**Kick-off: bag palletizing robot**

We build filling lines for feed, seed and cement plants. Their bags are still stacked by hand, and customers want to buy the stacking station from us. Please design a palletizing robot arm with a bag gripper, on its own floor stand. Plan for 200 a year. It is a mid-priced product: cost matters, but less than uptime.

**Work**
- Carry 110 kg, gripper and bag together, at 2.4 m from the robot's centre.
- Bags are paper or woven plastic and dusty. They weigh up to 50 kg and are 350 mm wide and 100 to 165 mm thick. Allow for 2 g when lifting.
- Bags wait on a roller conveyor, whose builder will space the rollers to suit our gripper.
- Bring the underside of a bag to any height from 0.6 to 2.0 m above the floor, 1.2 to 1.8 m straight out in front of the robot and to both sides.
- Bags stay level throughout.
- Swing through at least 300° at 145°/s. Turn a bag half a turn each way at 400°/s.

**Site**
- The stand, with everything fixed to it, covers at most 1.7 x 1.9 m. The complete machine weighs at most 2.1 t, for the customers' forklifts.
- Supply is 400 V three-phase, 3.7 kW mean draw, and air at 6 bar. The control cabinet stands apart, and its cables arrive at floor level.
- Dusty halls, 5 to 40 °C.

**Interfaces and safety**
- The tool face follows ISO 9409-1-125-6-M10, so that customers can fit other grippers.
- If power fails, the arm stays where it is. If air fails, the bag stays in the gripper.
- Staff must be able to free a trapped person by hand controls at the robot, and to vent the gripper and lock it vented.

# The design

**What the loads come to**

- Tool face: 110 kg x 9.81 = 1,079 N, at 2.4 m.
- Bag: 50 kg at 2 g is 981 N. A presser that steadies it adds 680 N, so the gripper's fingers carry 1,661 N.
- Swing end stop: the drive's 6,000 N m peak at 0.35 m is 17 kN.

**1. An arm with four driven axes**

A gantry covering a 2.4 m radius needs a frame almost 5 m across, against a stand of 1.7 x 1.9 m. So it is an arm: swing, lower arm, upper arm and tool rotation.

The arms are 945 and 1,025 mm, with the shoulder 260 mm ahead of the swing axis and the tool 220 mm beyond the wrist. The controller keeps the arms between 25° and 155° apart. At 155° shoulder and wrist are 1,923 mm apart, so reach is 260 + 1,923 + 220 = 2,403 mm.

**2. Both arm motors stay at the shoulder**

An arm motor with its reducer weighs 91 kg. At the elbow, with the lower arm 85° from upright, it would add 91 x 9.81 x 0.941 = 840 N m to the lower arm's drive. That drive has about 450 N m to spare. Instead a 400 mm crank and an iron rod move the upper arm's 400 mm tail. The crank's lever falls to 400 x sin 25° = 169 mm at the limits, which is why they stop short of the dead centres.

**3. Rods keep the bag level**

A motor at the wrist would hold 1,079 N x 0.22 m = 237 N m. A drive of that size would need its own brake and more cables through the arm, and could tip a bag if it failed. Two rods and a triangular link do the job passively.

The link's front arm is 300 mm long, at 40° to level. Its lever on the rod is then 300 x sin 20° = 103 mm at both ends of the upper arm's travel (-20° and 120°). At rest the payload puts at most 237 / 0.103 = 2.3 kN on the rod. The 30 mm pins overhang 26 mm to the bearing's middle, which gives 23 MPa.

**4. Drives**

| Axis | Motor | Ratio | Rated torque | Reducer rating | Motor speed |
|---|---|---|---|---|---|
| Swing | 17 N m | 158.6 | 2,150 N m | 3,136 N m | 3,830 rpm at 145°/s |
| Lower, upper arm | 21 N m | 200 | 3,350 N m | 4,900 N m | 3,670 and 4,000 rpm at 110 and 120°/s |
| Tool | 5.7 N m | 57 | 260 N m | 412 N m | 3,800 rpm at 400°/s |

Torques are motor x ratio x 0.8 efficiency, and the motors run to 4,000 rpm. Cycloidal reducers with their own main bearings carry the driven joints. The lower arm hangs on one of them, rated for 11,000 N m of tilt. The swing drive's whole peak, with the arm stretched out, is 6,000 N m.

A motor on the swing axis would block the cables' way up. It stands 150 mm aside and drives a hollow reducer through a 22:98 gear pair.

Each motor has a spring-applied brake. At the shoulder it holds 32 x 200 = 6,400 N m.

**5. Iron for the arms, aluminium for the levelling linkage**

At 200 a year, sand-casting patterns pay for shapes that combine hub, box section and fork. A welded arm would need many joints and then the same boring. The upper arm's section halfway along, about 135 x 140 mm with 9 mm walls, sees some 6 MPa from the payload at 2 g (1,133 N m on 184,000 mm³). Stiffness and a wall that pours well therefore decide, and ductile iron fits the 2.1 t limit. The lower arm's wall is 12 mm, and thicker toward its hub.

The link and the two levelling rods are A356-T6. At 40 °C the rods' 55 mm eyes grow about 0.01 mm more than the bearings, so those rings are pressed in up to 0.06 mm tight.

**6. A comb that lifts from below**

Suction would need 981 N / 0.03 N/mm² = 32,700 mm² at 0.3 bar before any safety factor, and woven bags leak. Two jaws with five 16 mm stainless tines each reach between the rollers. The tines stand 113 mm apart, so the conveyor's rollers need that pitch.

- Closed, the jaws leave about 380 mm for the bag. The presser leaves 88 to 188 mm above the tines. Open, the tips stand over 500 mm apart.
- The tines hang almost under the jaw's pivot. With the load right at their tips it opens a jaw with 831 N x 98 mm = 81 N m. The 63 mm cylinder still closes with 105 N m at 4 bar (1,121 N x 94 mm). A hard swing also pushes the bag sideways against a jaw. If it lies crosswise, 145°/s at 2.4 m throws it outward with 50 kg x 2.53² x 2.4 m = 768 N. That adds up to 768 N x 0.23 m = 177 N m, less friction, so the grip must be tested there. Together that is 258 N m, more than the 105, so the jaws need cylinders of 100 mm bore with 25 mm rods: 2,945 N x 94 mm = 277 N m at 4 bar. They are too wide for the gap between the beams, so the claw's frame, levers, keys and weight must then be worked out again.
- A tine carries 166 N, and is sized for 190 N in case the bag lies unevenly. At the tip, 170 mm out, that is 132 MPa at the thread root, against a yield of 205 MPa. The thread's fatigue life, with the swing's side load, has yet to be worked out.

The claw's frame is aluminium, because the rating leaves it 60 kg; it is estimated at 40.

**7. Air, cables and safe release**

- A rotary feed-through takes air and fieldbus to the claw, so nothing flexes as the bag turns.
- Valves that keep their position, and a check valve on the claw, trap the air if the supply fails. A gauge shows it. A lockable hand valve vents it.
- The harness climbs 460 mm along the swing axis and twists 165° each way, or 359°/m. Motor cores lie loose there in a copper braid. Beside the 8 mm air hose, no core or cable is thicker than 4.7 mm.
- Five guarded buttons on the base release the brakes: one enables, and four free an axis each. On the cabinet's mains-fed 24 V alone they would go dead in a power failure. So the cabinet, which isn't in the model, must get a 24 V battery of 7 Ah that feeds them over a wire of their own, even with the main switch off. All four brakes together draw 3 x 0.8 + 0.4 = 2.8 A, which it gives for over an hour.

**8. Stops and stand**

Polyurethane dampers end the arms' travel. The swing stop is a 36 mm pin of 42CrMo4, which sees 385 MPa at the drive's peak. A hit at speed bends it, and it is then replaced. Whether pin and dampers stop the loaded arm at full speed isn't shown: its energy must be set against what they can absorb.

The 1.3 m stand is welded from box tube, 150 mm square for legs and beams. It puts the shoulder 2.04 m up, so that the top layers lie within reach. Each foot needs four floor anchors, whose pull is still to be calculated.

**Making**

- Base, frame, arms, crank, drive rod, wrist: ductile iron, sand-cast, seats bored, painted.
- Link and levelling rods: cast A356, T6, bored.
- Pins and journals: 42CrMo4, turned and ground.
- Swing gears: 16MnCr5, hobbed and case-hardened.
- Claw: laser-cut aluminium on slotted profile.
- Stand: sawn tube and laser-cut plate; seats faced after welding.
- Bought: motors, reducers, bearings, cylinders, valves, feed-through, connectors.

**Assembly**

1. Build frame, swing reducer, base and cable tube upside down, so that a straight driver reaches both screw rings. Turn over, bolt to the stand and fit the swing motor.
2. Fit the crank and then the lower arm, each with its reducer and motor.
3. Fit the upper arm, clamp the elbow, hang the wrist, then add the rods and the link.
4. Add the claw, built on a bench.
5. Fit the connector box, lay the harness, close its clamps and connect the boards.
6. Fill oil and zero each axis with an 8 mm gauge pin.

For service, motors come off outward or upward, with the arm propped because their brakes go with them. The harness clamps are split.

**Check against the brief**

The model that follows doesn't have the stronger jaws. They must be in it before the robot is released.

- 110 kg at 2.4 m: reach met, 2,403 mm. The shoulder needs an estimated 2,900 of 3,350 N m; to be tested. A full 110 kg on top of the claw's own weight would leave only 2%.
- Bag sizes: met. Holding 50 kg: met for a lift at 2 g, but missed in hard swings, where the 63 mm cylinders give 105 of the 258 N m that are needed without friction. The larger ones have only 7% to spare at full speed and reach, so they are to be tested, and the swing's acceleration may have to be limited.
- Heights: met. The bag's underside reaches 2.0 m out at 0.6 m height and 2.29 m out at 2.0 m. At 1.2 m out the claw can pass the stand with only about 20 mm to spare, so the controller must guard that zone.
- Level bags: met by the linkage, whose rods are as long as the arms beside them, 945 and 1,025 mm.
- Swing 330°, tool ±300°: met. Speeds are met at the motor; torque falls above 2,500 rpm, so cycle time is to be tested.
- Stand: met, 1.53 x 1.71 m. Cables from floor level: met, by a duct up its rear.
- Mass: budget 925 + 40 + 710 = 1,675 kg. The detailed pieces come nearer 1,820 kg. Met either way, to be weighed.
- Mean draw of 3.7 kW, dust and temperature, harness life: to be tested.
- Tool face: met, with six M10 on a 125 mm circle, an 80 mm pilot and a 10 mm dowel.
- Power failure: met by the brakes, at the shoulder with 6,400 N m against some 2,900. Air failure: the grip holds for a lift (105 N m against 81), but in a hard swing it needs the stronger jaws, and leakage over time is to be tested.
- Freeing a person: partly met, to be tested. In a power failure the buttons work only once the cabinet has its battery, and only while the power cable is plugged in. A freed arm sinks under its weight, so for someone caught below it the arm must first be held by a hoist, which has to be kept ready beside the robot. Venting and locking the gripper: met by the hand valve.
- Uptime: open until the life of reducers and pivot bearings is calculated for the customers' cycle.
- Cost: not costed.

design.py (build123d, millimetres) builds the pieces and their assembly, and ends with product, the parts list, where each made piece names the folder of its shop programs. Part 1 of 4:

FILE: design.py
"""Four-axis palletizing robot, 110 kg at 2.4 m, with a sack claw, on a welded pedestal."""
import math
from functools import cache

from build123d import *


# Axes. In every link x points forward, y to the robot's left and z up.
SHOULDER_X, SHOULDER_Z = 260, 742.5
LOWER, UPPER, CRANK = 945, 1025, 400
TOOL_X, TOOL_Z = 220, -251.5
LINK, LINK_REAR, LINK_FRONT = 300, 152, 40  # arms of the triangular link, and their angles
LEAN, DROOP = -4.5, 33

# Castings
STOCK, DRAFT, LEAD_IN = 3, 1.5, 0.5
TIGHT, SLIP = 0.04, 0.02  # fits of pressed rings and of keyed hubs
ALUMINIUM_TIGHT = 0.06  # of the rings in the aluminium rods, whose eyes grow with warmth
SQUEEZE = 0.8  # of a flat gasket's thickness is left when it is screwed down
PITCH = {3: 0.5, 4: 0.7, 5: 0.8, 6: 1, 8: 1.25, 10: 1.5, 12: 1.75, 16: 2}
CLEAR = {3: 3.4, 4: 4.5, 5: 5.5, 6: 6.6, 8: 9, 10: 11, 12: 13.5, 16: 17.5, 24: 26}
KEYS = {22: (6, 2.8), 24: (8, 3.3), 32: (10, 3.3)}  # DIN 6885, by shaft: width, and depth in the hub
G14, G38, G_PITCH = 13.16, 16.66, 1.337  # pipe threads G1/4 and G3/8
G18, G18_PITCH = 9.73, 0.907  # pipe thread G1/8


def polar(r, angle, x=0, y=0):
    return x + r * math.cos(math.radians(angle)), y + r * math.sin(math.radians(angle))


def ring(d, count, first=0):
    return [polar(d / 2, first + 360 * k / count) for k in range(count)]


def grid(x, y):
    return [(-x, -y), (x, -y), (x, y), (-x, y)]


REAR, FRONT = polar(LINK, LINK_REAR), polar(LINK, LINK_FRONT)

# Pedestal
STAND_W, STAND_D, STAND_H, STAND_Y = 1420, 1550, 1300, -60
TUBE, RAIL, RAIL_Z, PLATE, FOOT = 150, 100, 220, 19.05, 260
LEGS = grid((STAND_W - TUBE) / 2, (STAND_D - TUBE) / 2)
BEAM_Z, JOIST_X = STAND_H - PLATE - TUBE / 2, 390
DUCT_X, DUCT_W, DUCT_D, DUCT_H = -200, 200, 100, 1085
AIR_X, AIR_SCREWS = 100, [(-25, 20), (25, 20)]
SEAT_CUT, HATCH_Y, HATCH_D = 2, 60, 220  # the faced seats, and the hatch under the oil drain

# Base; its rear lies toward -y
BASE_BOLTS = [(-270, -410), (270, -410), (265, 265), (-265, 265)]
BASE_GUIDES = [(-270, -260), (270, -260)]
SOLE, FOOT_TOP, BASE_TOP, CEILING, NECK, BASE_REAR = 15, 50, 188, 187, 222, -545
WASHER_SEAT, BASE_PADS = FOOT_TOP - 2, [(s * x, y) for s in (-1, 1) for x, y in ((185, -330), (185, -235), (230, -63), (230, 63))]
BASE_VENT = (355, 0, 26)
BOX_W, BOX_H, BOX_D, BOX_Z, SHEET, BEND = 600, 174, 165, 109, 1.9, 2.5
BOX_LIP, BOX_SCREWS = 65, grid(250, 45)
ENTRY_AT, ENTRY_T, ENTRY_SCREWS, TRUNK = (0, -14), 20, grid(30, 22), 31  # the harness's way into the box, and its diameter
EARTH_BAR_AT, EARTH_BAR_SCREWS, EARTH_WAYS = (200, 0), [(0, -42), (0, 42)], [(0, 10 * k - 25) for k in range(6)]
PANEL_GASKET, COVER_GASKET = 2, 1
PANEL_X, PANEL_W, PANEL_H, PANEL_T, POWER_T = 143, 276, 160, 3.04, 6.35
PANEL_SCREWS = [(x, y) for x in (-120, 0, 120) for y in (-72, 72)]
POWER_AT, POWER_SCREWS, AIR_AT, EARTH_AT = (10, 10), grid(65, 17.5), (95, -42), (-95, -42)
SIGNAL_AT, USER_AT = (-95, -40), (-45, -40)
BATTERY_AT, BATTERY_SCREWS = (0, -42), [(-60, 0), (60, 0)]
SMB_AT, SMB_SIZE, SMB_HOLES = (55, 0), (120, 100), grid(55, 45)
RELEASE_AT, RELEASE_SIZE, RELEASE_HOLES = (-68, 28), (100, 50), grid(45, 20)
BUTTONS, STANDOFF = [(18 * k, 10) for k in range(-2, 3)], 14  # one button enables, and four free a brake each
GUARD_AT, GUARD_T, GUARD_SCREWS = (RELEASE_AT[0], RELEASE_AT[1] + BUTTONS[0][1]), 3.04, [(x, y) for x in (-36, 0, 36) for y in (-18, 18)]

# Reducers: carrier radius, bore and height; case radius, start, flange radius, start and end, spigot radius and end;
# screws of carrier and case; pilot and O-ring radius of the carrier's face
SWING_GEAR = dict(r=165, bore=61, h=96, case=200, start=4, rim=232.5, lo=53, hi=78, spigot=190, top=96, posts=ring(250, 12, 15), bolt=16, screws=ring(435, 16, 11.25), screw=12,
                  pilot=212, gland=111)
ARM_GEAR = dict(r=122, bore=25, h=122, case=142, start=12, rim=162.5, lo=95, hi=120, spigot=135, top=128, posts=ring(170, 10, 18), bolt=16, screws=ring(304, 16, 11.25), screw=12,
                pilot=60, gland=99)
TOOL_GEAR = dict(r=68, bore=17, h=92, case=80, start=16, rim=95, lo=69, hi=91, spigot=75, top=95, posts=ring(102, 6, 15), bolt=10, screws=ring(175, 8, 22.5), screw=8,
                 pilot=60, gland=0)
HEAD_SINK, GLAND = 12, 2.4  # the carrier screws' counterbore; the depth that squeezes a cord of 3 by a fifth

# Motors: square, length, flange thickness, pilot, shaft and its length, its keyed end (diameter, length) and the thread in that, screws
ARM_MOTOR = dict(side=180, long=335, flange=20, pilot=114.3, shaft=32, nose=70, end=(32, 30), tip=12, screws=ring(200, 4, 45), screw=12, lid=ring(158, 4), cover=25)
SWING_MOTOR = dict(ARM_MOTOR, long=220, nose=87, end=(24, 30), tip=8)
TOOL_MOTOR = dict(side=130, long=135, flange=12, pilot=110, shaft=22, nose=58, end=(22, 30), tip=8, screws=ring(145, 4, 45), screw=8, lid=ring(110, 4), cover=18)
SOCKET_X, SOCKET_BACK, SOCKET_H = 15, 22, 8

# Frame
TABLE, DRUM, DECK = NECK + SWING_GEAR["hi"], 425, 455
CHEEK_IN, CHEEK, OUTPUT = 175, 232, 140
SEAT, ADAPTER_T = OUTPUT + ARM_GEAR["lo"], 40
WINDOW, LIFT_EYE, STOP_X, STOP_Z = (246, 492), (432, 860), 350, 348
STOP_SEAT, OIL_DRAIN = 60, (0, -88)
MODULE, PINION_Z, WHEEL_Z, GEAR_LO, GEAR_W, BACKLASH = 2.5, 22, 98, 340, 25, 0.12
PINION_W, PINION_BORE = GEAR_W + 6, SWING_MOTOR["end"][0] - 0.01  # H7 on k6
MOTOR_ANGLE = 140
SWING_AT = polar(MODULE * (PINION_Z + WHEEL_Z) / 2, MOTOR_ANGLE)
TOP_SEAT, TOP_BEARING = 372, 373  # the centre gear's upper bearing stands 1 clear of its seat's floor
DECK_CLAMP, DECK_POST, WINDOW_POSTS, OIL_FILL = (110, 0, 545), (222, 0), [(274, 120), (274, -120)], (-60, -100)
CHEEK_HOLES = [(449, -203, 614), (456, -203, 648)]  # for the clips of a user's cables
OIL_PLUGS, TUBE_SCREWS = ring(222, 2, 90), ring(122, 4, 45)
CLAMP_SCREWS, CLAMP_H, DAMPER_SCREWS = [(0, -24), (0, 24)], 44, [(-22, 0), (22, 0)]

# Dampers end the travel of axes 2 and 3, and of the angle between the arms, short of the linkage's dead centres
# The drives' peak of 8400 N m puts 65 kN, 15 MPa, on a damper of the deck, and the loaded arm's weight a third of that.
DAMPER_X, DAMPER_Y, DAMPER_Z, DAMPER_H = 130, 132, 544, 38
DECK_DAMPER, SMALL_DAMPER, HEEL_OUT = (80, 60), (72, 42), 167
DECK_DAMPERS = [(SHOULDER_X + x, y, DAMPER_Z) for x, y in grid(DAMPER_X, DAMPER_Y) if x < 0 or y > 0]
BUTTRESS_HALF, BUTTRESS_DROP, BUTTRESS_BLEND = 33, 19, 50  # the web between a damper's post and its cheek
ANVIL = (SHOULDER_X - 35, -114, 568)  # seat of the damper that faces forward under the crank
FOLD_DAMPER, OPEN_DAMPER = (-40, -68, 350), (-46, 20, 720)
BACK_STOP, FORWARD_STOP, UP_STOP, DOWN_STOP, FOLD_STOP, OPEN_STOP = -42, 87, -22, 121.5, 23, 157

# Each axis is at its zero when a gauge pin passes through two reamed holes, one on each side of the joint
GAUGE, SWING_GAUGE, LOWER_GAUGE, CRANK_GAUGE, TOOL_GAUGE = 8, 247, polar(188, -36), (-188, 12), polar(116, -130)

# Arms. Rows: place along the link, its two sides in side view, then right and left face
LOWER_ROWS = [(40, -85, 152, -100, 134), (170, -42, 151, -100, 134), (300, -25, 146, -100, 132), (430, -22, 140, -114, 130),
              (560, -24, 133, -128, 131), (690, -33, 121, -135, 135), (820, -48, 100, -137, 137), (LOWER, -64, 64, -137, 137)]
UPPER_ROWS = [(-240, 8, 62, -58, 58), (-180, -2, 122, -70, 70), (-110, -6, 164, -77, 77), (-20, -3, 180, -80, 80), (100, 6, 176, -80, 80),
              (260, 14, 164, -78, 78), (500, 0, 135, -70, 70), (750, -22, 100, -61, 61), (900, -37, 74, -55, 55), (UPPER, -48, 48, -50, 50)]
TAIL_ROWS = [(-CRANK, -48, 48, -166, -54), (-320, -36, 49, -163, -46), (-240, -22, 52, -128, -22), (-160, -12, 56, -90, 0), (-80, -14, 58, -72, 20)]
CRANK_ROWS = [(-CRANK, -50, 48, -166, -54), (-320, -64, 30, -166, -58), (-240, -77, 24, -160, -88), (-160, -88, 48, -142, -105), (-50, -88, 80, -137, -107)]
LOWER_WALL, LOWER_ROOT, UPPER_WALL = 12, (9, 9, 4, 0, 0, 0, 0), 9  # the lower arm's wall grows by these toward its hub
LOWER_PARTING, HUB_FLOOR, EAR_IN, EAR, ELBOW_HUB, TIP = 70, 105, 93, 140, 89, 55
HUB_RIM, GUSSET, GUSSET_SWEEP, GUSSET_DRAFT = 55, (40, 0, 134), 110, 6  # the hub's rim swells, and sweeps up into the lower arm's front wall
LOWER_POST, LOWER_HOLES = (40, 385), [(72, 746), (72, 770)]  # the holes are for the clips of a user's cables
UPPER_POSTS, ARM_CLAMP, ARM_CLAMP_SCREWS = [(262, -78, 117), (262, -78, 78)], (731, -46, 48), [(0, -20), (0, 20)]
UPPER_SLOTS = [((42, 108), (188, 101), 23), ((602, 62), (680, 54), 21), ((855, 30), (925, 21), 20)]
GROMMET_Y, GROMMET_TILT = 50.9, 3.3  # in the left wall's last slot
DRIVE_Y, FORK, FORK_GAP, FORK_BORE, FORK_LOCK = -110, 56, 27, 38, (28, 0)
EYE_R, EYE_BORE, EYE_BEARING, ROD_T, ROD_GAP, PIN = 45, 55, 34, 40, 3, 30
REAR_FACE, FRONT_FACE, HORN_FACE = -292, -203, -157
LINK_HUB, LINK_PARTING, LINK_T, LINK_SPAN, TAPER_W = -165, -232, 48, 90, 20
LINK_GREASE, ROD_TIE = (57, -262, 18), 910  # the grease port in the link's hub: radius, y and angle; the cable tie on the front rod
PIN_SEAT, PIN_WASHER_T = 40, 8  # a rod pin is drawn onto its collar from behind
ELBOW_SHOULDER, WRIST_SHOULDER, CAGE_ROOM = 72, 48, 5  # housing shoulders of the bearings 32010 and 32006

# Wrist
WRIST_RIGHT, WRIST_LEFT, FLANGE_T, WRIST_TOP = -145, 94, 30.5, -100
WRIST_SEAT = TOOL_Z + FLANGE_T + TOOL_GEAR["hi"]
TOOL_SCREWS, TOOL_DOWEL = ring(125, 6), polar(62.5, 90)  # screw circle and dowel of ISO 9409-1-125-6-M10
FLANGE_SCREWS = [(x, -y) for x, y in TOOL_GEAR["posts"]]  # seen from below
SLEEVE_SCREWS, SHAFT_DOWEL = ring(58, 4, 45), (0, 10.5)
STAY_X, STAY_TOP, LEAD_BOSS = -132, -150, (78, 120, -58)  # seats of the clamps for the claw's hose and for the motor's leads
WRIST_CLAMP_H, WRIST_CLAMP_SCREWS, HOSE_SLANT, LEAD_SLOPE = 22, [(-14, 0), (14, 0)], 30, 38
GREASE_IN, GREASE_OUT = (TOOL_X + 108, 0, -114.5), polar(51, -75)  # in above the reducer, out below it, through flange and mount

# A rotary feed-through round the tool flange takes air, 24 V and the fieldbus across axis 4
SWIVEL_R, SWIVEL_FLAT, SWIVEL_SPLIT, SWIVEL_H, SWIVEL_SCREWS = 106, -104, 30, 64, ring(188, 4, 45)
SWIVEL_IN, SWIVEL_OUT = [("-X", -34, 115, z) for z in (39, 56)], [("-Y", 115, -34, 18), ("+Y", 115, 34, 18)]  # air, then bus
STAY_W, STAY_BACK, STAY_LOW, STAY_SCREWS = 40, STAY_X - 24, 38, [(-11, 47), (11, 47)]

# Claw, from the flange's face
MOUNT_T, RISER_T, CARRIER_T, BLOCK_T, LEVER_T = 15.88, 12.7, 9.53, 19.05, 15.88
BEAM_X, BEAM_L, BEAM_W, BEAM_H = 105, 870, 40, 80
BEAM_TOP = -MOUNT_T - RISER_T
BEAM_LOW = BEAM_TOP - BEAM_H
CARRIER_LOW, BLOCK_H = BEAM_LOW - CARRIER_T, 30
JAW_Y, JAW_Z = 140, CARRIER_LOW - BLOCK_H
MOUNT_SCREWS, MOUNT_DOWELS, MOUNT_BORE = grid(BEAM_X, 86) + grid(BEAM_X, 62), grid(BEAM_X, 40), 60
CARRIER_SCREWS, BLOCK_X, BLOCK_SCREW = grid(BEAM_X, 35), 146, 35
ARM_X, ARM_IN = 174, 174 - BLOCK_T / 2
BAR, BAR_L, BAR_Y, BAR_Z = 30, 630, 72, -189
TINES, TINE_D, TINE_DROP, TINE_L, TINE_R, TINE_TOP = [113 * k for k in range(-2, 3)], 16, 100, 170, 32, 34
GUIDE_SCREWS, GUIDE_T = [(x, 0) for x in (-255, -56, 56, 255)], 2.66
STROKE, LEVER_R, LEVER_OPEN, LEVER_HUB_L = 70, 97, 25, 50  # the lever leans inward while the jaw is open
PIN_Y, RAM_Z = polar(LEVER_R, 90 + LEVER_OPEN, JAW_Y, JAW_Z)
RAM_L, RAM_OUT, RAM_HOLES, RAM_PORTS, CLEVIS_L = 180, 179, ring(60, 4, 45), (28, 165), 64
RAM_Y, CLEVIS_END = PIN_Y + RAM_OUT, CLEVIS_L - RAM_OUT
TRUNNION_D, TRUNNION_W, TRUNNION_T = 20, 90, 24  # trunnions of ISO 15552 for a bore of 63
TRUNNION_Y, BRACKET_X, BRACKET_SCREW = RAM_Y - TRUNNION_T / 2, (TRUNNION_W + BLOCK_T) / 2 + 0.5, 24
RAM_SPAN, RAM_SHUT = math.hypot(TRUNNION_Y - JAW_Y, RAM_Z - JAW_Z), TRUNNION_Y - PIN_Y - STROKE
LEVER_SHUT = math.degrees(math.atan2(TRUNNION_Y - JAW_Y, RAM_Z - JAW_Z) - math.acos((LEVER_R ** 2 + RAM_SPAN ** 2 - RAM_SHUT ** 2) / (2 * LEVER_R * RAM_SPAN)))
JAW_OPEN, RAM_SWITCHES = LEVER_OPEN + LEVER_SHUT, (62, 62 + STROKE)
HUB_SCREWS, PRESS_SCREWS, PRESS_H, PRESS_STROKE, PRESS_Y, PRESS_BAR_SCREW = ring(54, 4, 45), grid(52, 15), 166, 100, 70, 25
PRESS_T, BRIDGE_SCREWS = 6.35, grid(BEAM_X, 18)
BRIDGE_L, BRIDGE_W, BRIDGE_T, BRIDGE_SPAN, BRIDGE_RISE, BRIDGE_BEND = 250, 70, 4.76, 150, 60, 6
VALVE_Y, VALVE_SCREWS, REGULATOR_Y, SWITCH_PORT = 150, [(-66, 0), (66, 0)], -45, (0, -20, 46)
REGULATOR_IN, DUMP_L, CHECK_L = (-32, 0, 35), 40, 28
VALVE_PORTS = [(x, y) for x in (-32, 0, 32) for y in (0, -36)]
VALVE_FEED, VALVE_SOCKET = (-62, -16, 35), (-30, 27, 35)
PRESS_PORTS, PRESS_OUTLET = [("+Y", 40, 27, z) for z in (-14, -130)], ("+X", 22, 0, 19)
VALVE_INPUTS = [*(("+X", 56, y, z) for y, z in ((2, 40), (-16, 40), (-16, 24), (-36, 40), (-36, 24))), ("-X", -56, -40, 35)]
TIE_MOUNTS = [("+Z", BEAM_X, 295, BEAM_TOP), *(("-X", BEAM_X - BEAM_W / 2, y, BEAM_TOP - 20) for y in (230, 100, -100, -230))]


# Shapes that the castings are built from

def belt(circles, inset=0):
    """The outline that runs anticlockwise round circles (x, y, r); a negative r is a hollow corner."""
    circles = [(x, y, r - inset) for x, y, r in circles]
    pairs = list(zip(circles, circles[1:] + circles[:1]))
    normals = [math.degrees(math.atan2(b[1] - a[1], b[0] - a[0]) - math.acos((a[2] - b[2]) / math.dist(a[:2], b[:2]))) for a, b in pairs]
    edges = []
    for k, (a, b) in enumerate(pairs):
        sweep = (normals[k] - normals[k - 1]) % 360 - 360 * (a[2] < 0)
        if a[2]:
            edges.append(Edge.make_three_point_arc(*(polar(a[2], normals[k - 1] + sweep * t, *a[:2]) for t in (0, 0.5, 1))))
        edges.append(Edge.make_line(polar(a[2], normals[k], *a[:2]), polar(b[2], normals[k], *b[:2])))
    return Wire(edges)


def slab(circles, lo, hi, edge=0, parting=None, draft=DRAFT, along="y"):
    """An outline in side view from y = lo to hi (in plan, if along z), drafted from its parting, with rounded edges."""
    parting = (lo + hi) / 2 if parting is None else parting
    wires = []
    for level in sorted({lo, parting, hi}):
        inset = abs(level - parting) * math.tan(math.radians(draft))
        x, y, r = circles[0]
        outline = belt(circles, inset) if len(circles) > 1 else Pos(x, y) * Wire.make_circle(r - inset)
        wires.append((Plane.XZ.offset(-level) if along == "y" else Plane.XY.offset(level)) * outline)
    solid = Solid.make_loft(wires, ruled=True)
    ends = solid.faces().sort_by(Axis.Y if along == "y" else Axis.Z)
    rims = [e for level, end in ((lo, ends[0]), (hi, ends[-1])) if level != parting for e in end.edges()]
    return solid.fillet(edge, rims) if edge else solid


def limb(rows, corner, parting=None, wall=0, upright=False):
    """A smooth body through rows, with corner radii (first side, second side) and draft; with wall, the room inside it."""
    wires, slope = [], math.tan(math.radians(2.5))
    for at, lo, hi, right, left in rows:
        lo, hi, right, left = lo + wall, hi - wall, right + wall, left - wall
        mid, (r, s) = (right + left) / 2 if parting is None else parting, (c - wall for c in corner)
        a, b = (mid - right) * slope, (left - mid) * slope
        section = belt([(lo + a + r, right + r, r), (hi - a - s, right + s, s), (hi, mid, 0), (hi - b - s, left - s, s), (lo + b + r, left - r, r), (lo, mid, 0)])
        wires.append((Plane.XY.offset(at) if upright else Plane((at, 0, 0), (0, 0, 1), (-1, 0, 0))) * section)
    return Solid.make_loft(wires)


def block(x0, x1, y0, y1, r):
    return [(x0 + r, y0 + r, r), (x1 - r, y0 + r, r), (x1 - r, y1 - r, r), (x0 + r, y1 - r, r)]


def trough(y0, y1, z0, z1, r):
    """A room along x, whose round corners leave a blend on what it is cut from."""
    return Solid.extrude(Plane.YZ * Face(belt(block(y0, y1, z0, z1, r))), (LOWER, 0, 0))


def swung(circles, angle):
    """An outline as a link sees it that has turned by this angle."""
    return [(*polar(math.hypot(x, z), math.degrees(math.atan2(z, x)) + angle), r) for x, z, r in circles]


def cove(r, length):
    """A blend along z in the corner between the x and y axes."""
    ends = (r, -0.5), (-0.5, r)
    edges = [*Wire.make_polygon([ends[1], (-3, r), (-3, -3), (r, -3), ends[0]], close=False).edges(), Edge.make_three_point_arc(ends[0], (0.3 * r, 0.3 * r), ends[1])]
    return Solid.extrude(Pos(0, 0, -length / 2) * Face(Wire(edges)), (0, 0, length))


def spun(profile):
    """A profile (r, z) turned about z."""
    return Solid.revolve(Face(Wire.make_polygon([(r, 0, z) for r, z in profile])), 360, Axis.Z)


def rod(d, lo, hi, x=0, y=0):
    return Solid.make_cylinder(d / 2, hi - lo, Plane((x, y, lo)))


def face(way, x=0, y=0, z=0):
    """A work plane at a point, looking along "+X", "-Y" and so on."""
    sign = int(way[0] + "1")
    x_dir, z_dir = {"X": ((0, sign, 0), (sign, 0, 0)), "Y": ((-sign, 0, 0), (0, sign, 0)), "Z": ((1, 0, 0), (0, 0, sign))}[way[1]]
    return Plane((x, y, z), x_dir, z_dir)


# Machined features. Each cuts the piece that is being built, and is noted for its program.
FEATURES = []


def spot(plane, d, inner=0, rise=STOCK):
    """A round machined face."""
    FEATURES.append(dict(kind="spot", plane=plane, d=d, inner=inner, rise=rise))
    add(plane * rod(d, 0, rise + 1), mode=Mode.SUBTRACT, clean=False)


def flat(plane, length, width):
    """An oblong machined face."""
    FEATURES.append(dict(kind="flat", plane=plane, d=width, length=length, rise=STOCK))
    add(plane * cuboid(length + 2, width + 2, 0, STOCK + 1), mode=Mode.SUBTRACT, clean=False)


def bore(plane, d, depth, cored=0, fit=True, line=None):
    """A milled hole; a seat is finished, and has a lead-in. Of two seats in line, one is finished over the length of both, and the other not at all."""
    FEATURES.append(dict(kind="bore", plane=plane, d=d, depth=depth, cored=cored, fit=fit, line=depth if line is None else line))
    mouth = [(d / 2, -LEAD_IN), (d / 2 + LEAD_IN + 0.2, 0.2), (0, 0.2)] if fit else [(d / 2, 0.2), (0, 0.2)]
    add(plane * spun([(0, -depth), (d / 2, -depth), *mouth]), mode=Mode.SUBTRACT, clean=False)


def taper_seat(plane, d, depth, shoulder, cored):
    """The seat of a tapered bearing's cup, with room behind its shoulder for the cage."""
    bore(plane, d - TIGHT, depth, cored)
    bore(plane, shoulder, depth + CAGE_ROOM, cored, fit=False)


def pin_seat(plane, thick, cored, seat=PIN_SEAT):
    """The hole of a rod pin, and the recess of its washer in the back of the boss."""
    bore(plane, PIN, PIN_SEAT + 1, cored)
    bore(Plane(plane.offset(-thick).origin, plane.x_dir, -plane.z_dir), 41, thick - seat, cored, fit=False)


def drilled(plane, points, d, depth, tap=0, pitch=0, ream=False, rise=0.5):
    full, mouth = depth + (2 * pitch if tap else ream), tap or d
    d -= (0.2 if d < 13 else 0.5) * ream
    FEATURES.append(dict(kind="hole", plane=plane, points=points, d=d, depth=depth, full=full, tap=tap, pitch=pitch, ream=mouth * ream, rise=rise))
    top = [(d / 2, -depth), (mouth / 2, -depth), (mouth / 2, rise)] if mouth > d else [(d / 2, rise)]
    hole = spun([(0, -full - 0.18 * d), (d / 2, -full), *top, (0, rise)])
    add([plane.location * Pos(*p) * hole for p in points], mode=Mode.SUBTRACT, clean=False)


def tapped(plane, points, size, depth, pitch=0):
    pitch = pitch or PITCH[size]
    drilled(plane, points, round(size - pitch + 0.001, 1), depth, size, pitch)


def keyseats(plane, points, d, length, depth):
    FEATURES.append(dict(kind="keyseat", plane=plane, points=points, d=d, length=length, depth=depth))
    seat = Solid.extrude(Face(belt([(0, s * (length - d) / 2, d / 2) for s in (-1, 1)])), (0, 0, -depth))
    add([plane.location * Pos(*p) * seat for p in points], mode=Mode.SUBTRACT)


def keyway(d, width, depth, lo, hi, turn=0):
    return Rot(0, 0, turn) * Solid.make_box(d / 2 + depth, width, hi - lo, Plane((0, -width / 2, lo)))


def poured(casting):
    """Starts a piece from its casting: the outer body less its cores."""
    outer, cores = casting
    add(outer, clean=False)
    for core in cores:
        add(core, mode=Mode.SUBTRACT, clean=False)


# Pedestal

def box_tube(w, h, wall, length):
    with BuildPart() as tube:
        with BuildSketch():
            RectangleRounded(w, h, 2 * wall)
            RectangleRounded(w - 2 * wall, h - 2 * wall, wall, mode=Mode.SUBTRACT)
        extrude(amount=length / 2, both=True)
    return tube.part


def make_leg():
    return box_tube(TUBE, TUBE, 5, STAND_H - 2 * PLATE)


def make_side_beam():
    return box_tube(TUBE, TUBE, 5, STAND_D - 2 * TUBE)


def make_cross_beam():
    with BuildPart() as beam:
        add(box_tube(TUBE, TUBE, 5, STAND_W - 2 * TUBE))
        tapped(face("-Y", 0, -TUBE / 2, AIR_X), [(-up, along) for along, up in AIR_SCREWS], 5, 8)
    return beam.part


def make_side_rail():
    return box_tube(RAIL, RAIL, 4, STAND_D - 2 * TUBE)


def make_cross_rail():
    return box_tube(RAIL, TUBE, 4, STAND_W - 2 * TUBE)


def make_cable_duct():
    return box_tube(DUCT_W, DUCT_D, 3, DUCT_H - RAIL)


def make_top_plate():
    with BuildPart() as plate:
        with BuildSketch():
            with Locations((0, STAND_Y)):
                RectangleRounded(STAND_W, STAND_D, 10)
            with Locations(*BASE_BOLTS):
                Circle(CLEAR[24] / 2, mode=Mode.SUBTRACT)
            with Locations((0, HATCH_Y)):
                Circle(HATCH_D / 2, mode=Mode.SUBTRACT)
        extrude(amount=PLATE)
        seats = [face("+Z", *p, PLATE - SEAT_CUT) for p in BASE_GUIDES + BASE_BOLTS]
        for seat in seats:
            spot(seat, 96, rise=SEAT_CUT)
        bore(seats[0], 20, PLATE - SEAT_CUT + 0.5)  # one guide pin sets the place, and the other, in a slot, the direction
        keyseats(seats[1].rotated((0, 0, 90)), [(0, 0)], 20, 24, PLATE - SEAT_CUT + 0.5)
    return plate.part


def make_foot_plate():
    with BuildPart() as plate:
        with BuildSketch():
            RectangleRounded(FOOT, FOOT, 15)
            with Locations((0, 0), *grid(100, 100)):  # a vent, and four floor anchors
                Circle(10, mode=Mode.SUBTRACT)
        extrude(amount=PLATE)
    return plate.part


# Base

@cache
def base_casting():
    right = [(175, -490, 42), (268, -262, -50), (*polar(314, -28), 42), (0, 0, 355), (*polar(314, 27), 42), (272, 272, -70), (*polar(314, 63), 42)]
    plan = [*right, (0, 0, 355), *((-x, y, r) for x, y, r in right[::-1])]
    rib = Solid.make_loft([Pos(0, 0, FOOT_TOP - 8) * belt(block(294, 314, 140, 280, 8)), Pos(0, 0, BASE_TOP - 16) * belt(block(297, 309, 140, 170, 5))], ruled=True)
    ribs = [rib, Rot(0, 0, 90) * rib.mirror(Plane.XZ)]
    outer = slab(plan, SOLE, BASE_TOP, 12, SOLE, 5, "z").fuse(
        *ribs, *(r.mirror(Plane.YZ) for r in ribs),
        *(slab(block(x - 12, x + 12, y - 22, y + 22, 6), BASE_TOP - 14, BASE_TOP + 6, 2, BASE_TOP - 14, along="z") for x, y in BASE_PADS),
        slab([(0, -SWING_GAUGE, 16)], BASE_TOP - 10, 262, 2, BASE_TOP - 10, along="z"),
        slab(block(-318, 318, -538, 318, 53), SOLE, FOOT_TOP, 6, SOLE, along="z"),
        slab(block(-BOX_W / 2 - 4, BOX_W / 2 + 4, BASE_REAR - 8, -505, 10), SOLE, 200, 4, SOLE, along="z"),
        slab([(0, 0, 200)], BASE_TOP - 10, NECK + STOCK, 4, BASE_TOP - 10, along="z"),
        slab(block(-45, 45, -390, -305, 14), BASE_TOP - 10, 262, 8, BASE_TOP - 10, along="z"),  # fixed stop of axis 1
        *(slab([(x, y, 44)], -STOCK, SOLE, 0, SOLE, along="z") for x, y in BASE_BOLTS + BASE_GUIDES))
    room = slab([(x, y, r - 17) for x, y, r in plan], -25, 168, 8, SOLE + 1, 5, "z").fuse(slab([(0, 0, 168)], 150, CEILING - STOCK, 8, 150, along="z"))
    return outer.split(face("+Y", y=BASE_REAR)), [room.fuse(slab(block(-165, 165, 45, 158, 20), -590, -440, parting=-440))]


def make_base():
    with BuildPart() as base:
        poured(base_casting())
        for x, y in BASE_BOLTS + BASE_GUIDES:
            spot(face("-Z", x, y), 92)
        for x, y in BASE_BOLTS:
            bore(face("-Z", x, y), CLEAR[24], FOOT_TOP + 1, fit=False)
            spot(face("+Z", x, y, WASHER_SEAT), 48, rise=FOOT_TOP - WASHER_SEAT)
        drilled(face("-Z"), [(x, -y) for x, y in BASE_GUIDES], 20, FOOT_TOP + 2, ream=True)
        ceiling = face("-Z", z=CEILING)
        spot(ceiling, 290)
        bore(ceiling, 108, GLAND, fit=False)
        tapped(ceiling, TUBE_SCREWS, 6, 14)
        tapped(ceiling, [OIL_DRAIN], 16, 33, 1.5)
        neck = face("+Z", z=NECK)
        spot(neck, 404)
        bore(neck, SWING_GEAR["pilot"], 6)
        bore(neck.offset(-6), 100, NECK - CEILING - 5)
        drilled(neck, SWING_GEAR["posts"], CLEAR[16], NECK - CEILING + 1)
        drilled(face("+Z", z=262), [(0, -SWING_GAUGE)], GAUGE, 16, ream=True)
        drilled(face("+X", *BASE_VENT), [(0, 0)], 10, 22)
        tapped(face("-Y", 0, BASE_REAR, BOX_Z), BOX_SCREWS + shifted(EARTH_BAR_SCREWS, EARTH_BAR_AT), 6, 14)
    return base.part


GUIDE_PIN = [(0, -66), (8.5, -66), (9.98, -62), (9.98, -48), (10.02, -46), (10.02, 0), (24, 0), (24, 20), (22, 22), (0, 22)]


def make_guide_pin():
    with BuildPart() as pin:
        add(spun(GUIDE_PIN))
    return pin.part


def box_windows():
    with BuildSketch() as windows:
        with Locations((-PANEL_X, 0), (PANEL_X, 0)):
            RectangleRounded(PANEL_W - 22, PANEL_H - 34, 10)
            with Locations(*PANEL_SCREWS):
                Circle(2.7)
    return windows.sketch


def make_connector_box():
    with BuildPart() as box:
        with BuildSketch():
            with Locations((0, BOX_D / 2)):
                RectangleRounded(BOX_W, BOX_D, BEND + SHEET)
                RectangleRounded(BOX_W - 2 * SHEET, BOX_D - 2 * SHEET, BEND, mode=Mode.SUBTRACT)
            with Locations((0, BOX_D)):
                Rectangle(BOX_W - 2 * BOX_LIP, 20, mode=Mode.SUBTRACT)
        extrude(amount=BOX_H / 2, both=True)
        extrude(Plane.XZ * box_windows(), -SHEET, mode=Mode.SUBTRACT)
        with BuildSketch(Plane.XZ.offset(-BOX_D)):
            with Locations(*BOX_SCREWS):
                Circle(3.5)
        extrude(amount=SHEET, mode=Mode.SUBTRACT)
    return box.part


def make_box_lid():
    with BuildPart() as lid:
        with BuildSketch():
            RectangleRounded(BOX_W, BOX_D, BEND + SHEET)
        extrude(amount=SHEET)
    return lid.part


def make_box_back():
    with BuildPart() as plate:
        with BuildSketch():
            Rectangle(BOX_W - 2 * BOX_LIP, BOX_H)
            for points, d in (([ENTRY_AT], 48), (shifted(ENTRY_SCREWS, ENTRY_AT), 5.4), (shifted(EARTH_BAR_SCREWS, EARTH_BAR_AT), 7)):
                with Locations(*points):
                    Circle(d / 2, mode=Mode.SUBTRACT)
        extrude(amount=PANEL_T)
    return plate.part


def panel(holes):
    with BuildSketch() as outline:
        RectangleRounded(PANEL_W, PANEL_H, 14)
        for points, d in holes:
            with Locations(*points):
                Circle(d / 2, mode=Mode.SUBTRACT)
    return outline.sketch


def shifted(points, by):
    return [(x + by[0], y + by[1]) for x, y in points]


def make_power_panel():
    with BuildPart() as plate:
        extrude(panel([([AIR_AT], 16.3)]), POWER_T)
        with BuildSketch():
            with Locations(POWER_AT):
                RectangleRounded(112, 36, 3)  # cut-out of a size 24 B heavy-duty housing
        extrude(amount=POWER_T, mode=Mode.SUBTRACT)
        front = face("+Z", z=POWER_T)
        drilled(front, PANEL_SCREWS, CLEAR[4], POWER_T + 1)
        tapped(front, shifted(POWER_SCREWS, POWER_AT) + shifted(BATTERY_SCREWS, BATTERY_AT), 4, POWER_T + 2)
        tapped(front, [EARTH_AT], 6, POWER_T + 3)
    return plate.part


def make_signal_panel():
    with BuildPart() as plate:
        extrude(panel([(PANEL_SCREWS, CLEAR[4]), ([SIGNAL_AT, USER_AT], 20.3), (shifted(BUTTONS, RELEASE_AT), 13),
                       (shifted(SMB_HOLES, SMB_AT) + shifted(RELEASE_HOLES, RELEASE_AT), 4.2)]), PANEL_T)
        tapped(face("+Z", z=PANEL_T), shifted(GUARD_SCREWS, GUARD_AT), 3, PANEL_T + 1.5)
    return plate.part


def make_panel_gasket():
    with BuildPart() as gasket:
        with BuildSketch():
            add(panel([(PANEL_SCREWS, CLEAR[4])]))
            RectangleRounded(PANEL_W - 20, PANEL_H - 32, 10, mode=Mode.SUBTRACT)
        extrude(amount=PANEL_GASKET)
    return gasket.part


GUARD_OUTLINE = block(-52, 52, -24, 24, 10)


def make_button_guard():
    """Each button lies at the bottom of a hole that only a fingertip enters."""
    return pierced(GUARD_OUTLINE, GUARD_T, (GUARD_SCREWS, CLEAR[3]), ([(x, 0) for x, y in BUTTONS], 14))


def make_button_membrane():
    return pierced(GUARD_OUTLINE, COVER_GASKET, (GUARD_SCREWS, CLEAR[3]))


def bare_board(size, holes):
    with BuildPart() as board:
        with BuildSketch():
            Rectangle(*size)
            with Locations(*holes):
                Circle(1.6, mode=Mode.SUBTRACT)
        extrude(amount=1.6)
    return board.part


def make_measurement_board():
    return bare_board(SMB_SIZE, SMB_HOLES)


def make_brake_release_board():
    return bare_board(RELEASE_SIZE, RELEASE_HOLES)


# Axis 1

CABLE_TUBE = [(45.5, -8), (69.5, -8), (70, -7.5), (70, 0), (49.98, 0), (49.98, 245), (49, 248), (45.5, 248), (44, 244), (44, 216), (42.5, 213), (42.5, 27), (44, 24), (44, -4)]
BARB_AT = 22  # behind each mouth, a liner's barb of 0.45 springs into a groove
BARB_GROOVE, LINER_NECK = (89.4, BARB_AT - 0.2, BARB_AT + 6), 87.9


def make_cable_tube():
    with BuildPart() as tube:
        add(spun(CABLE_TUBE))
        add([mouth * rod(*BARB_GROOVE) for mouth in (face("+Z", z=-8), face("-Z", z=248))], mode=Mode.SUBTRACT)
        drilled(face("-Z", z=-8), TUBE_SCREWS, CLEAR[6], 9)
    return tube.part


TUBE_LINER = [(42, -29), (43.4, -29), (44.45, -BARB_AT - 1.5), (44.45, 0), (48.5, 0), (48.5, 5), (47.5, 6), (44, 6), (41.2, 4.5), (40, 1), (40, -4), (42, -10)]


def make_tube_liner():  # one in each mouth keeps the harness off the steel
    with BuildPart() as liner:
        add(spun(TUBE_LINER))
        add(hoop(LINER_NECK, 100, -BARB_AT, 0), mode=Mode.SUBTRACT)
    return liner.part


def gear_outline(teeth):
    """Involute teeth of 20 degrees, the first on +x."""
    pitch = MODULE * teeth / 2
    base, root, tip = pitch * math.cos(math.radians(20)), pitch - 1.25 * MODULE, pitch + MODULE
    involute = lambda r: math.tan(math.acos(min(base / r, 1))) - math.acos(min(base / r, 1))
    half = lambda r: math.degrees((math.pi * MODULE / 2 - BACKLASH) / (2 * pitch) + involute(pitch) - involute(r))
    radii, edges = (root, (root + tip) / 2, tip), []
    for k in range(teeth):
        a, b = 360 * k / teeth, 360 * (k + 1) / teeth
        edges += [Edge.make_three_point_arc(*(polar(r, a - half(r)) for r in radii)), Edge.make_line(polar(tip, a - half(tip)), polar(tip, a + half(tip))),
                  Edge.make_three_point_arc(*(polar(r, a + half(r)) for r in radii[::-1])), Edge.make_line(polar(root, a + half(root)), polar(root, b - half(root)))]
    return Face(Wire(edges))


def make_swing_wheel():
    with BuildPart() as wheel:
        extrude(gear_outline(WHEEL_Z), GEAR_W)
        add([rod(120 + SLIP, 0, GEAR_W), keyway(120, 12, 3.3, 0, GEAR_W)], mode=Mode.SUBTRACT)
    return wheel.part


SPACER_H = TOP_BEARING - GEAR_LO - GEAR_W
WHEEL_SPACER = [(60.6, 0), (65, 0), (65, SPACER_H), (60.6, SPACER_H), (60.1, SPACER_H - 0.5), (60.1, 0.5)]


def make_wheel_spacer():
    return turned(WHEEL_SPACER)


PINION_HOLE = [(PINION_BORE / 2 + LEAD_IN, PINION_W), (PINION_BORE / 2, PINION_W - LEAD_IN), (PINION_BORE / 2, LEAD_IN), (PINION_BORE / 2 + LEAD_IN, 0)]


def make_swing_pinion():  # screwed against the shaft's shoulder; its rim is 1.5 tooth depths thick over the keyway
    with BuildPart() as pinion:
        extrude(gear_outline(PINION_Z), PINION_W)
        add([spun([(0, 0), (0, PINION_W), *PINION_HOLE]), keyway(PINION_BORE, *KEYS[round(PINION_BORE)], 0, PINION_W)], mode=Mode.SUBTRACT)
    return pinion.part


def damper_post(x, y, z):
    """A corbel that leans out from the deck under a damper."""
    s, half = int(math.copysign(1, x - SHOULDER_X)), DECK_DAMPER[0] / 2
    outline = [(6 - half, 440, 8), (-2, 440, 8), (half - 6, z - 22, 8), (half, z + STOCK - 2, 2), (-half, z + STOCK - 2, 2)]
    return slab([(x + s * u, v, r) for u, v, r in outline][::s], y - DECK_DAMPER[1] / 2 - 1, y + DECK_DAMPER[1] / 2 + 1)


def buttress(x, y, z):
    """A web by which a damper's post braces its cheek. It leans like the post, and runs up into the cheek in a blend."""
    s, half, foot, wall = int(math.copysign(1, x - SHOULDER_X)), BUTTRESS_HALF - 6, z - BUTTRESS_DROP, CHEEK_IN + 0.5
    outline = [(-half, 440, 6), (-4, 440, 6), (half, z - 22, 6), (half, foot + BUTTRESS_BLEND, 6), (-half, foot + BUTTRESS_BLEND, 6)]
    web = slab([(x + s * u, v, r) for u, v, r in outline][::s], *sorted((y, math.copysign(CHEEK_IN + 5, y))), 0, y)
    return web.cut(trough(-wall, wall, foot, SHOULDER_Z, BUTTRESS_BLEND))


@cache
def frame_casting():
    hub, horn = (SHOULDER_X, SHOULDER_Z), (SHOULDER_X + REAR[0], SHOULDER_Z + REAR[1])
    front = [(34, 436, 22), (385, 440, 26), (425, 650, 30), (*LIFT_EYE, 40), (*hub, 182)]
    table = spun([(0, TABLE - STOCK), (260, TABLE - STOCK), (260, 345), (196, 357), (196, DRUM + STOCK), (0, DRUM + STOCK)])
    table = table.fillet(7, [e for e in table.edges().filter_by(GeomType.CIRCLE) if e.center().Z > TABLE])
    x, y = SWING_AT
    outer = table.fuse(
        slab([(*polar(102, MOTOR_ANGLE + a, x, y), 24) for a in (45, 135, 225, 315)], 335, DRUM + STOCK, 0, 335, along="z"),  # motor pad
        slab([(150, 365, 20), (365, 365, 20), (382, 420, 20), (150, 420, 20)], -88, 88, 10),  # nose
        slab(block(80, 404, 418, DECK, 14), -200, 200),
        slab([*front, (*horn, 50), (-138, 660, -150)], -CHEEK, -CHEEK_IN, 10, -CHEEK_IN - 15),
        slab(front, CHEEK_IN, CHEEK, 10, CHEEK_IN + 15),
        slab([(*hub, 170)], -SEAT - STOCK, -200, 0, -200), slab([(*hub, 170)], 200, SEAT + STOCK, 0, 200),
        slab([(*horn, 44)], REAR_FACE - STOCK, -200, 5, -200),
        *(damper_post(*post) for post in DECK_DAMPERS),
        *(buttress(*post) for post in DECK_DAMPERS),
        *(slab(block(ANVIL[0] - back, ANVIL[0] + 2 * STOCK, ANVIL[1] - 41, ANVIL[1] + 41, 8), 430, top, 3, 430, along="z") for back, top in ((38, ANVIL[2] + 22), (70, DAMPER_Z - 8))),
        *(face(side, x, y, DECK) * cove(20, length) for side, y in (("+X", -CHEEK_IN), ("-X", CHEEK_IN)) for x, length in ((112, 56), (369, 64))),
        slab(block(DECK_CLAMP[0] - 19, DECK_CLAMP[0] + 19, -40, 40, 14), 420, DECK_CLAMP[2] + STOCK, 4, 420, along="z"))
    chamber = spun([(0, 270), (186, 270), (186, 319), (176, 332), (174, 388), (166, 396), (99, 396), (94, TOP_SEAT), (71, TOP_SEAT), (71, 387), (52, 387), (52, 450), (0, 450)])
    cores = [chamber.fuse(rod(68, 310, 450, x, y), slab([(*polar(156, -41), 14), (0, 0, 168), (*polar(156, 41), 14)], 380, 428, 8, 380, along="z")),
             slab([(215, 386, 13), (312, 386, 13)], -110, 110).fuse(slab(block(198, 322, 368, 430, 14), -66, 66, 10)),
             slab([(*horn, 11)], -320, -160, 0, -160, 0.6)]
    for s in (-1, 1):
        lo, hi = sorted((s * 160, s * 270))
        cores += [slab([(*hub, 139)], lo, hi, 0, s * 160), slab([(*LIFT_EYE, 20)], lo, hi, 0, s * 160),
                  slab([(WINDOW[0] - 52, WINDOW[1], 33), (WINDOW[0] + 52, WINDOW[1], 33)], lo, hi, 0, s * 160)]
    return outer, cores


def make_frame():
    with BuildPart() as frame:
        poured(frame_casting())
        under = face("-Z", z=TABLE)
        spot(under, 524, 360)
        bore(under, 2 * SWING_GEAR["spigot"] + 0.1, 20, 372)
        bore(face("-Z", z=TOP_SEAT), 150 + SLIP, 18, 138)  # the outer ring slides in and floats; the reducer places the gear
        bore(face("-Z", z=TOP_SEAT + 15), 141, 5, 104, fit=False)  # clears the inner ring
        tapped(under, SWING_GEAR["screws"], 12, 25)
        spot(face("-Z", STOP_X, 0, STOP_Z), 44)
        bore(face("-Z", STOP_X, 0, STOP_Z), 36, STOP_SEAT)
        drilled(face("+Z", z=DECK), [(STOP_X, 0)], CLEAR[10], DECK - STOP_Z - STOP_SEAT + 1)
        top = face("+Z", z=DRUM)
        spot(top, 150, 100)
        bore(top, 125, 12, 104)
        pad = face("+Z", *SWING_AT, DRUM)
        spot(pad, 256, 60)
        bore(pad, SWING_MOTOR["pilot"] + 0.1, 6, 68)
        tapped(pad.rotated((0, 0, MOTOR_ANGLE)), SWING_MOTOR["screws"], 12, 20)
        spot(face("+Z", *OIL_FILL, DRUM), 30)
        tapped(top, [OIL_FILL], 16, 32, 1.5)
        for way, s in (("-Y", -1), ("+Y", 1)):
            seat = face(way, SHOULDER_X, s * SEAT, SHOULDER_Z)
            spot(seat, 344, 268)
            bore(seat, 2 * ARM_GEAR["case"] + 0.1, SEAT - CHEEK_IN + 1, 272)
            tapped(seat, ARM_GEAR["screws"], 12, 30)
        horn = face("-Y", SHOULDER_X + REAR[0], REAR_FACE, SHOULDER_Z + REAR[1])
        spot(horn, 90)
        pin_seat(horn, -CHEEK_IN - REAR_FACE, 18, -CHEEK_IN - REAR_FACE - PIN_WASHER_T)
        spot(face("+Z", *DECK_CLAMP), 96)
        tapped(face("+Z", *DECK_CLAMP), CLAMP_SCREWS, 6, 16)
        for post in DECK_DAMPERS:
            flat(face("+Z", *post), DECK_DAMPER[0] + 4, DECK_DAMPER[1] + 2)
            tapped(face("+Z", *post), DAMPER_SCREWS, 8, 16)
        for hole in CHEEK_HOLES:
            tapped(face("+X", *hole), [(0, 0)], 8, 16)
        keyseats(face("+Z", *ANVIL).offset(23), [(12, 0)], 24, 100, 46)
        tapped(face("+X", *ANVIL), DAMPER_SCREWS, 8, 16)
        drilled(face("+Z", z=DECK), [DECK_POST, *WINDOW_POSTS], 10, 20, ream=True)
        drilled(under, [(-SWING_GAUGE, 0)], GAUGE, 50, ream=True)
        for way, y, (x, z) in (("+Y", CHEEK, LOWER_GAUGE), ("-Y", -CHEEK, CRANK_GAUGE)):
            drilled(face(way, SHOULDER_X + x, y, SHOULDER_Z + z), [(0, 0)], GAUGE, CHEEK - CHEEK_IN + 1, ream=True)
    return frame.part


# The stop pin meets the base's lug about 5 degrees past each end of the range, and bears the drive's peak there: 17 kN, 385 MPa.
# A hit at speed bends it, and it is then replaced.
STOP_PIN = [(0, -120), (16, -120), (17.98, -118), (17.98, STOP_SEAT - 1.5), (16.5, STOP_SEAT), (0, STOP_SEAT)]


def make_stop_pin():
    with BuildPart() as pin:
        add(spun(STOP_PIN))
        tapped(face("+Z", z=STOP_SEAT), [(0, 0)], 10, 22)
    return pin.part


# Posts that the harness is tied to, pressed into reamed holes
SHORT_TIE_POST, GUIDE_POST, LONG_TIE_POST, DECK_TIE_POST = [
    [(0, 0), (4, 0), (5.015, 1), (5.015, length - 1), (4, length), (0, length)] for length in (60, 80, 140, 215)]


def tie_post(profile):
    """The tie runs through the cross hole and over the end, so that it can't slide off."""
    with BuildPart() as post:
        add(spun(profile))
        drilled(face("+X", 5, 0, profile[-1][1] - 16), [(0, 0)], 5, 11)
    return post.part


def make_short_tie_post():
    return tie_post(SHORT_TIE_POST)


def make_guide_post():
    return turned(GUIDE_POST)


def make_long_tie_post():
    return tie_post(LONG_TIE_POST)


def make_deck_tie_post():
    return tie_post(DECK_TIE_POST)


# Axes 2 and 3

MOTOR_FLANGE = [(135.55, 0), (164, 0), (165, 1), (165, 21), (164, 22), (138, 22), (127, ADAPTER_T), (57.7, ADAPTER_T), (57.2, ADAPTER_T - 0.5), (57.2, 10), (135.05, 10), (135.05, 0.5)]

def make_motor_flange():
    with BuildPart() as flange:
        add(spun(MOTOR_FLANGE))
        drilled(face("+Z", z=22), ARM_GEAR["screws"], CLEAR[12], 22.5)
        for x, y in ARM_GEAR["screws"]:
            bore(face("+Z", x, y, 22), 20, 10, CLEAR[12], fit=False)
        tapped(face("+Z", z=ADAPTER_T), ARM_MOTOR["screws"], 12, 19)
        tapped(face("+Z", z=ADAPTER_T), OIL_PLUGS, 16, 33, 1.5)
    return flange.part


def octagon(side, r):
    a, b = side / 2 - r, side / 2 * 0.36 - r * 0.41
    return [(x, y, r) for x, y in ((a, -b), (a, b), (b, a), (-b, a), (-a, b), (-a, -b), (-b, -a), (b, -a))]


def cover_casting(motor):
    outer = slab(octagon(motor["side"] - 2, 10), -STOCK, motor["cover"], 6, -STOCK, along="z")
    room = slab(octagon(motor["side"] - 16, 10), -25, motor["cover"] - 5, 3, -STOCK, along="z")
    return outer, [room.cut(*(slab([(*p, 9.5)], -26, motor["cover"], 0, -STOCK, -DRAFT, "z") for p in motor["lid"]))]


def motor_cover(motor):
    with BuildPart() as cover:
        poured(cover_casting(motor))
        spot(face("-Z"), motor["side"] + 16, motor["side"] - 44)
        drilled(face("+Z", z=motor["cover"]), motor["lid"], CLEAR[5], motor["cover"] + 0.5)
        for x, y in motor["lid"]:
            bore(face("+Z", x, y, motor["cover"]), 10, motor["cover"] - 12, CLEAR[5], fit=False)
    return cover.part


def make_motor_cover():
    return motor_cover(ARM_MOTOR)


def make_wrist_motor_cover():
    return motor_cover(TOOL_MOTOR)


def cover_gasket(motor):
    with BuildPart() as gasket:
        with BuildSketch():
            add(Face(belt(octagon(motor["side"] - 2, 10))))
            add(Face(belt(octagon(motor["side"] - 34, 10))), mode=Mode.SUBTRACT)
            with Locations(*motor["lid"]):
                Circle(CLEAR[5] / 2, mode=Mode.SUBTRACT)
        extrude(amount=COVER_GASKET)
    return gasket.part


def make_cover_gasket():
    return cover_gasket(ARM_MOTOR)


def make_wrist_cover_gasket():
    return cover_gasket(TOOL_MOTOR)


def heel(side, angle, *root):
    """Outlines of the pad that lies flat on a front (1) or rear (-1) damper of the deck when its link stands at this angle, and of the web that carries it.
    The pad reaches out past the reducer's case, and covers the whole damper."""
    half, sole = DECK_DAMPER[0] / 2 - 2, DAMPER_Z + DAMPER_H - SHOULDER_Z + 8
    corners = [(DAMPER_X - half, sole), (DAMPER_X + half, sole)]
    pad, web = [(*p, 8) for p in (*corners, (DAMPER_X + half, sole + 52))], [(*p, 6) for p in (*corners, *root)]
    return [swung([(side * x, z, r) for x, z, r in outline][::side], angle) for outline in (pad, web)]


@cache
def lower_arm_casting():
    heels = heel(-1, BACK_STOP, (152, 20), (30, -146)), heel(1, FORWARD_STOP, (240, -115), (30, -115))
    gusset = slab([GUSSET], HUB_RIM - GUSSET_SWEEP - 10, 126, 6, LOWER_PARTING, GUSSET_DRAFT).cut(trough(-400, HUB_RIM, -400, LOWER_ROWS[0][0], GUSSET_SWEEP))
    outer = limb(LOWER_ROWS, (22, 34), LOWER_PARTING, upright=True).fuse(
        slab([(0, LOWER, 71)], -EAR - STOCK, EAR + STOCK, 5, LOWER_PARTING),
        slab([(0, 0, 162)], HUB_RIM, OUTPUT + STOCK, 6, LOWER_PARTING), gusset,
        slab([(-140, 55, 10), (-20, 100, 10), (-8, 330, 10), (-190, 290, -150)], 10, 126, 8, LOWER_PARTING),  # the haunch leads the side load into the hub
        *(slab(web, 62, 130, 4, LOWER_PARTING) for pad, web in heels),
        *(slab(pad, 58, HEEL_OUT, 3, LOWER_PARTING) for pad, web in heels),
        slab([(*LOWER_GAUGE, 14), (*polar(145, -12), 10), (*polar(145, -60), 10)], 62, 90, 3, LOWER_PARTING),
        *(slab(block(x - STOCK - 4, 0, z - half, z + half, 12), y - wide, 85, 4, LOWER_PARTING) for (x, y, z), half, wide in ((FOLD_DAMPER, 48, 26), (OPEN_DAMPER, 30, 42))))
    scoop = [(-110, 805, 45), (-10, 670, -92), (195, 565, 45), (195, 1030, 45), (-110, 1030, 45)]
    floor = slab([(x, z, r + LOWER_WALL) for x, z, r in scoop], -150, 150, 0, LOWER_PARTING)
    boss = face("+Y", LOWER_POST[0], 109, LOWER_POST[1]) * rod(28, 0, 18)
    pad = face("+Y", y=HUB_FLOOR) * rod(210, 0, 30)  # keeps the hub's screw holes blind, and so oil-tight
    rows = [(at, lo + more, hi - more, right + more, left - more) for (at, lo, hi, right, left), more in zip(LOWER_ROWS, LOWER_ROOT)]
    rib = face("-Y", y=HUB_FLOOR) * spun([(96, -1), (122, -1), (116, 14), (102, 14)])
    room = limb(rows, (22, 34), LOWER_PARTING, LOWER_WALL, True).cut(floor, boss, pad).fuse(
        slab(scoop, -EAR_IN, EAR_IN, 20, LOWER_PARTING),
        slab(block(-12, 110, 685, 800, 22), -46, 46, 14),  # cable way into the fork
        slab([(0, 0, 146)], -135, HUB_FLOOR, 18, LOWER_PARTING).cut(rib),
        slab([(38, 460, 20), (68, 460, 20), (66, 560, 22), (54, 638, 20), (28, 638, 20)], -165, 165, 0, LOWER_PARTING, 1.1))
    return outer, [room]


ARM_PADS = [Plane(FOLD_DAMPER, (0, 0, 1), (-1, 0, 0)), face("-X", *OPEN_DAMPER)]


def make_lower_arm():
    with BuildPart() as arm:
        poured(lower_arm_casting())
        hub = face("+Y", y=OUTPUT)
        spot(hub, 326)
        bore(hub, ARM_GEAR["pilot"], 6)
        tapped(hub, ARM_GEAR["posts"], 16, 23)
        for way, s in (("+Y", 1), ("-Y", -1)):
            spot(face(way, 0, s * EAR, LOWER), 144)
            bore(face(way, 0, s * EAR, LOWER), 80, EAR - EAR_IN + 1)
        drilled(face("+Y", LOWER_POST[0], 130, LOWER_POST[1]), [(0, 0)], 10, 24, ream=True, rise=3)
        drilled(face("+Y", LOWER_GAUGE[0], 90, LOWER_GAUGE[1]), [(0, 0)], GAUGE, 16, ream=True)
        tapped(face("-Y", y=-137), LOWER_HOLES, 6, 14)
        for pad in ARM_PADS:
            spot(pad, 120, rise=STOCK + 4)
            tapped(pad, DAMPER_SCREWS, 8, 16)
    return arm.part


def fork_gap(side):
    """Room for the drive rod's eye, which leaves the fork upward (1) or downward (-1)."""
    circles = [(-CRANK - 40, -60, 30), (-CRANK + 28, -60, 30), (-CRANK + 88, -34, -30), (-CRANK + 160, 62, 30), (-CRANK - 40, 62, 30)]
    return slab([(x, side * z, r) for x, z, r in circles][::side], DRIVE_Y - FORK_GAP, DRIVE_Y + FORK_GAP, 3)


def fork_bores():
    for way, s, seat, line in (("+Y", 1, 56, 0), ("-Y", -1, 70, 2 * FORK + 0.5)):
        spot(face(way, -CRANK, DRIVE_Y + s * FORK), seat, rise=2 * STOCK)
        bore(face(way, -CRANK, DRIVE_Y + s * FORK), FORK_BORE, FORK - FORK_GAP + 1, line=line)
    tapped(face("-Y", -CRANK, DRIVE_Y - FORK), [FORK_LOCK], 6, 14)


def fork_end():
    return slab([(-CRANK, 0, 55)], DRIVE_Y - FORK - STOCK, DRIVE_Y + FORK + STOCK, 8)
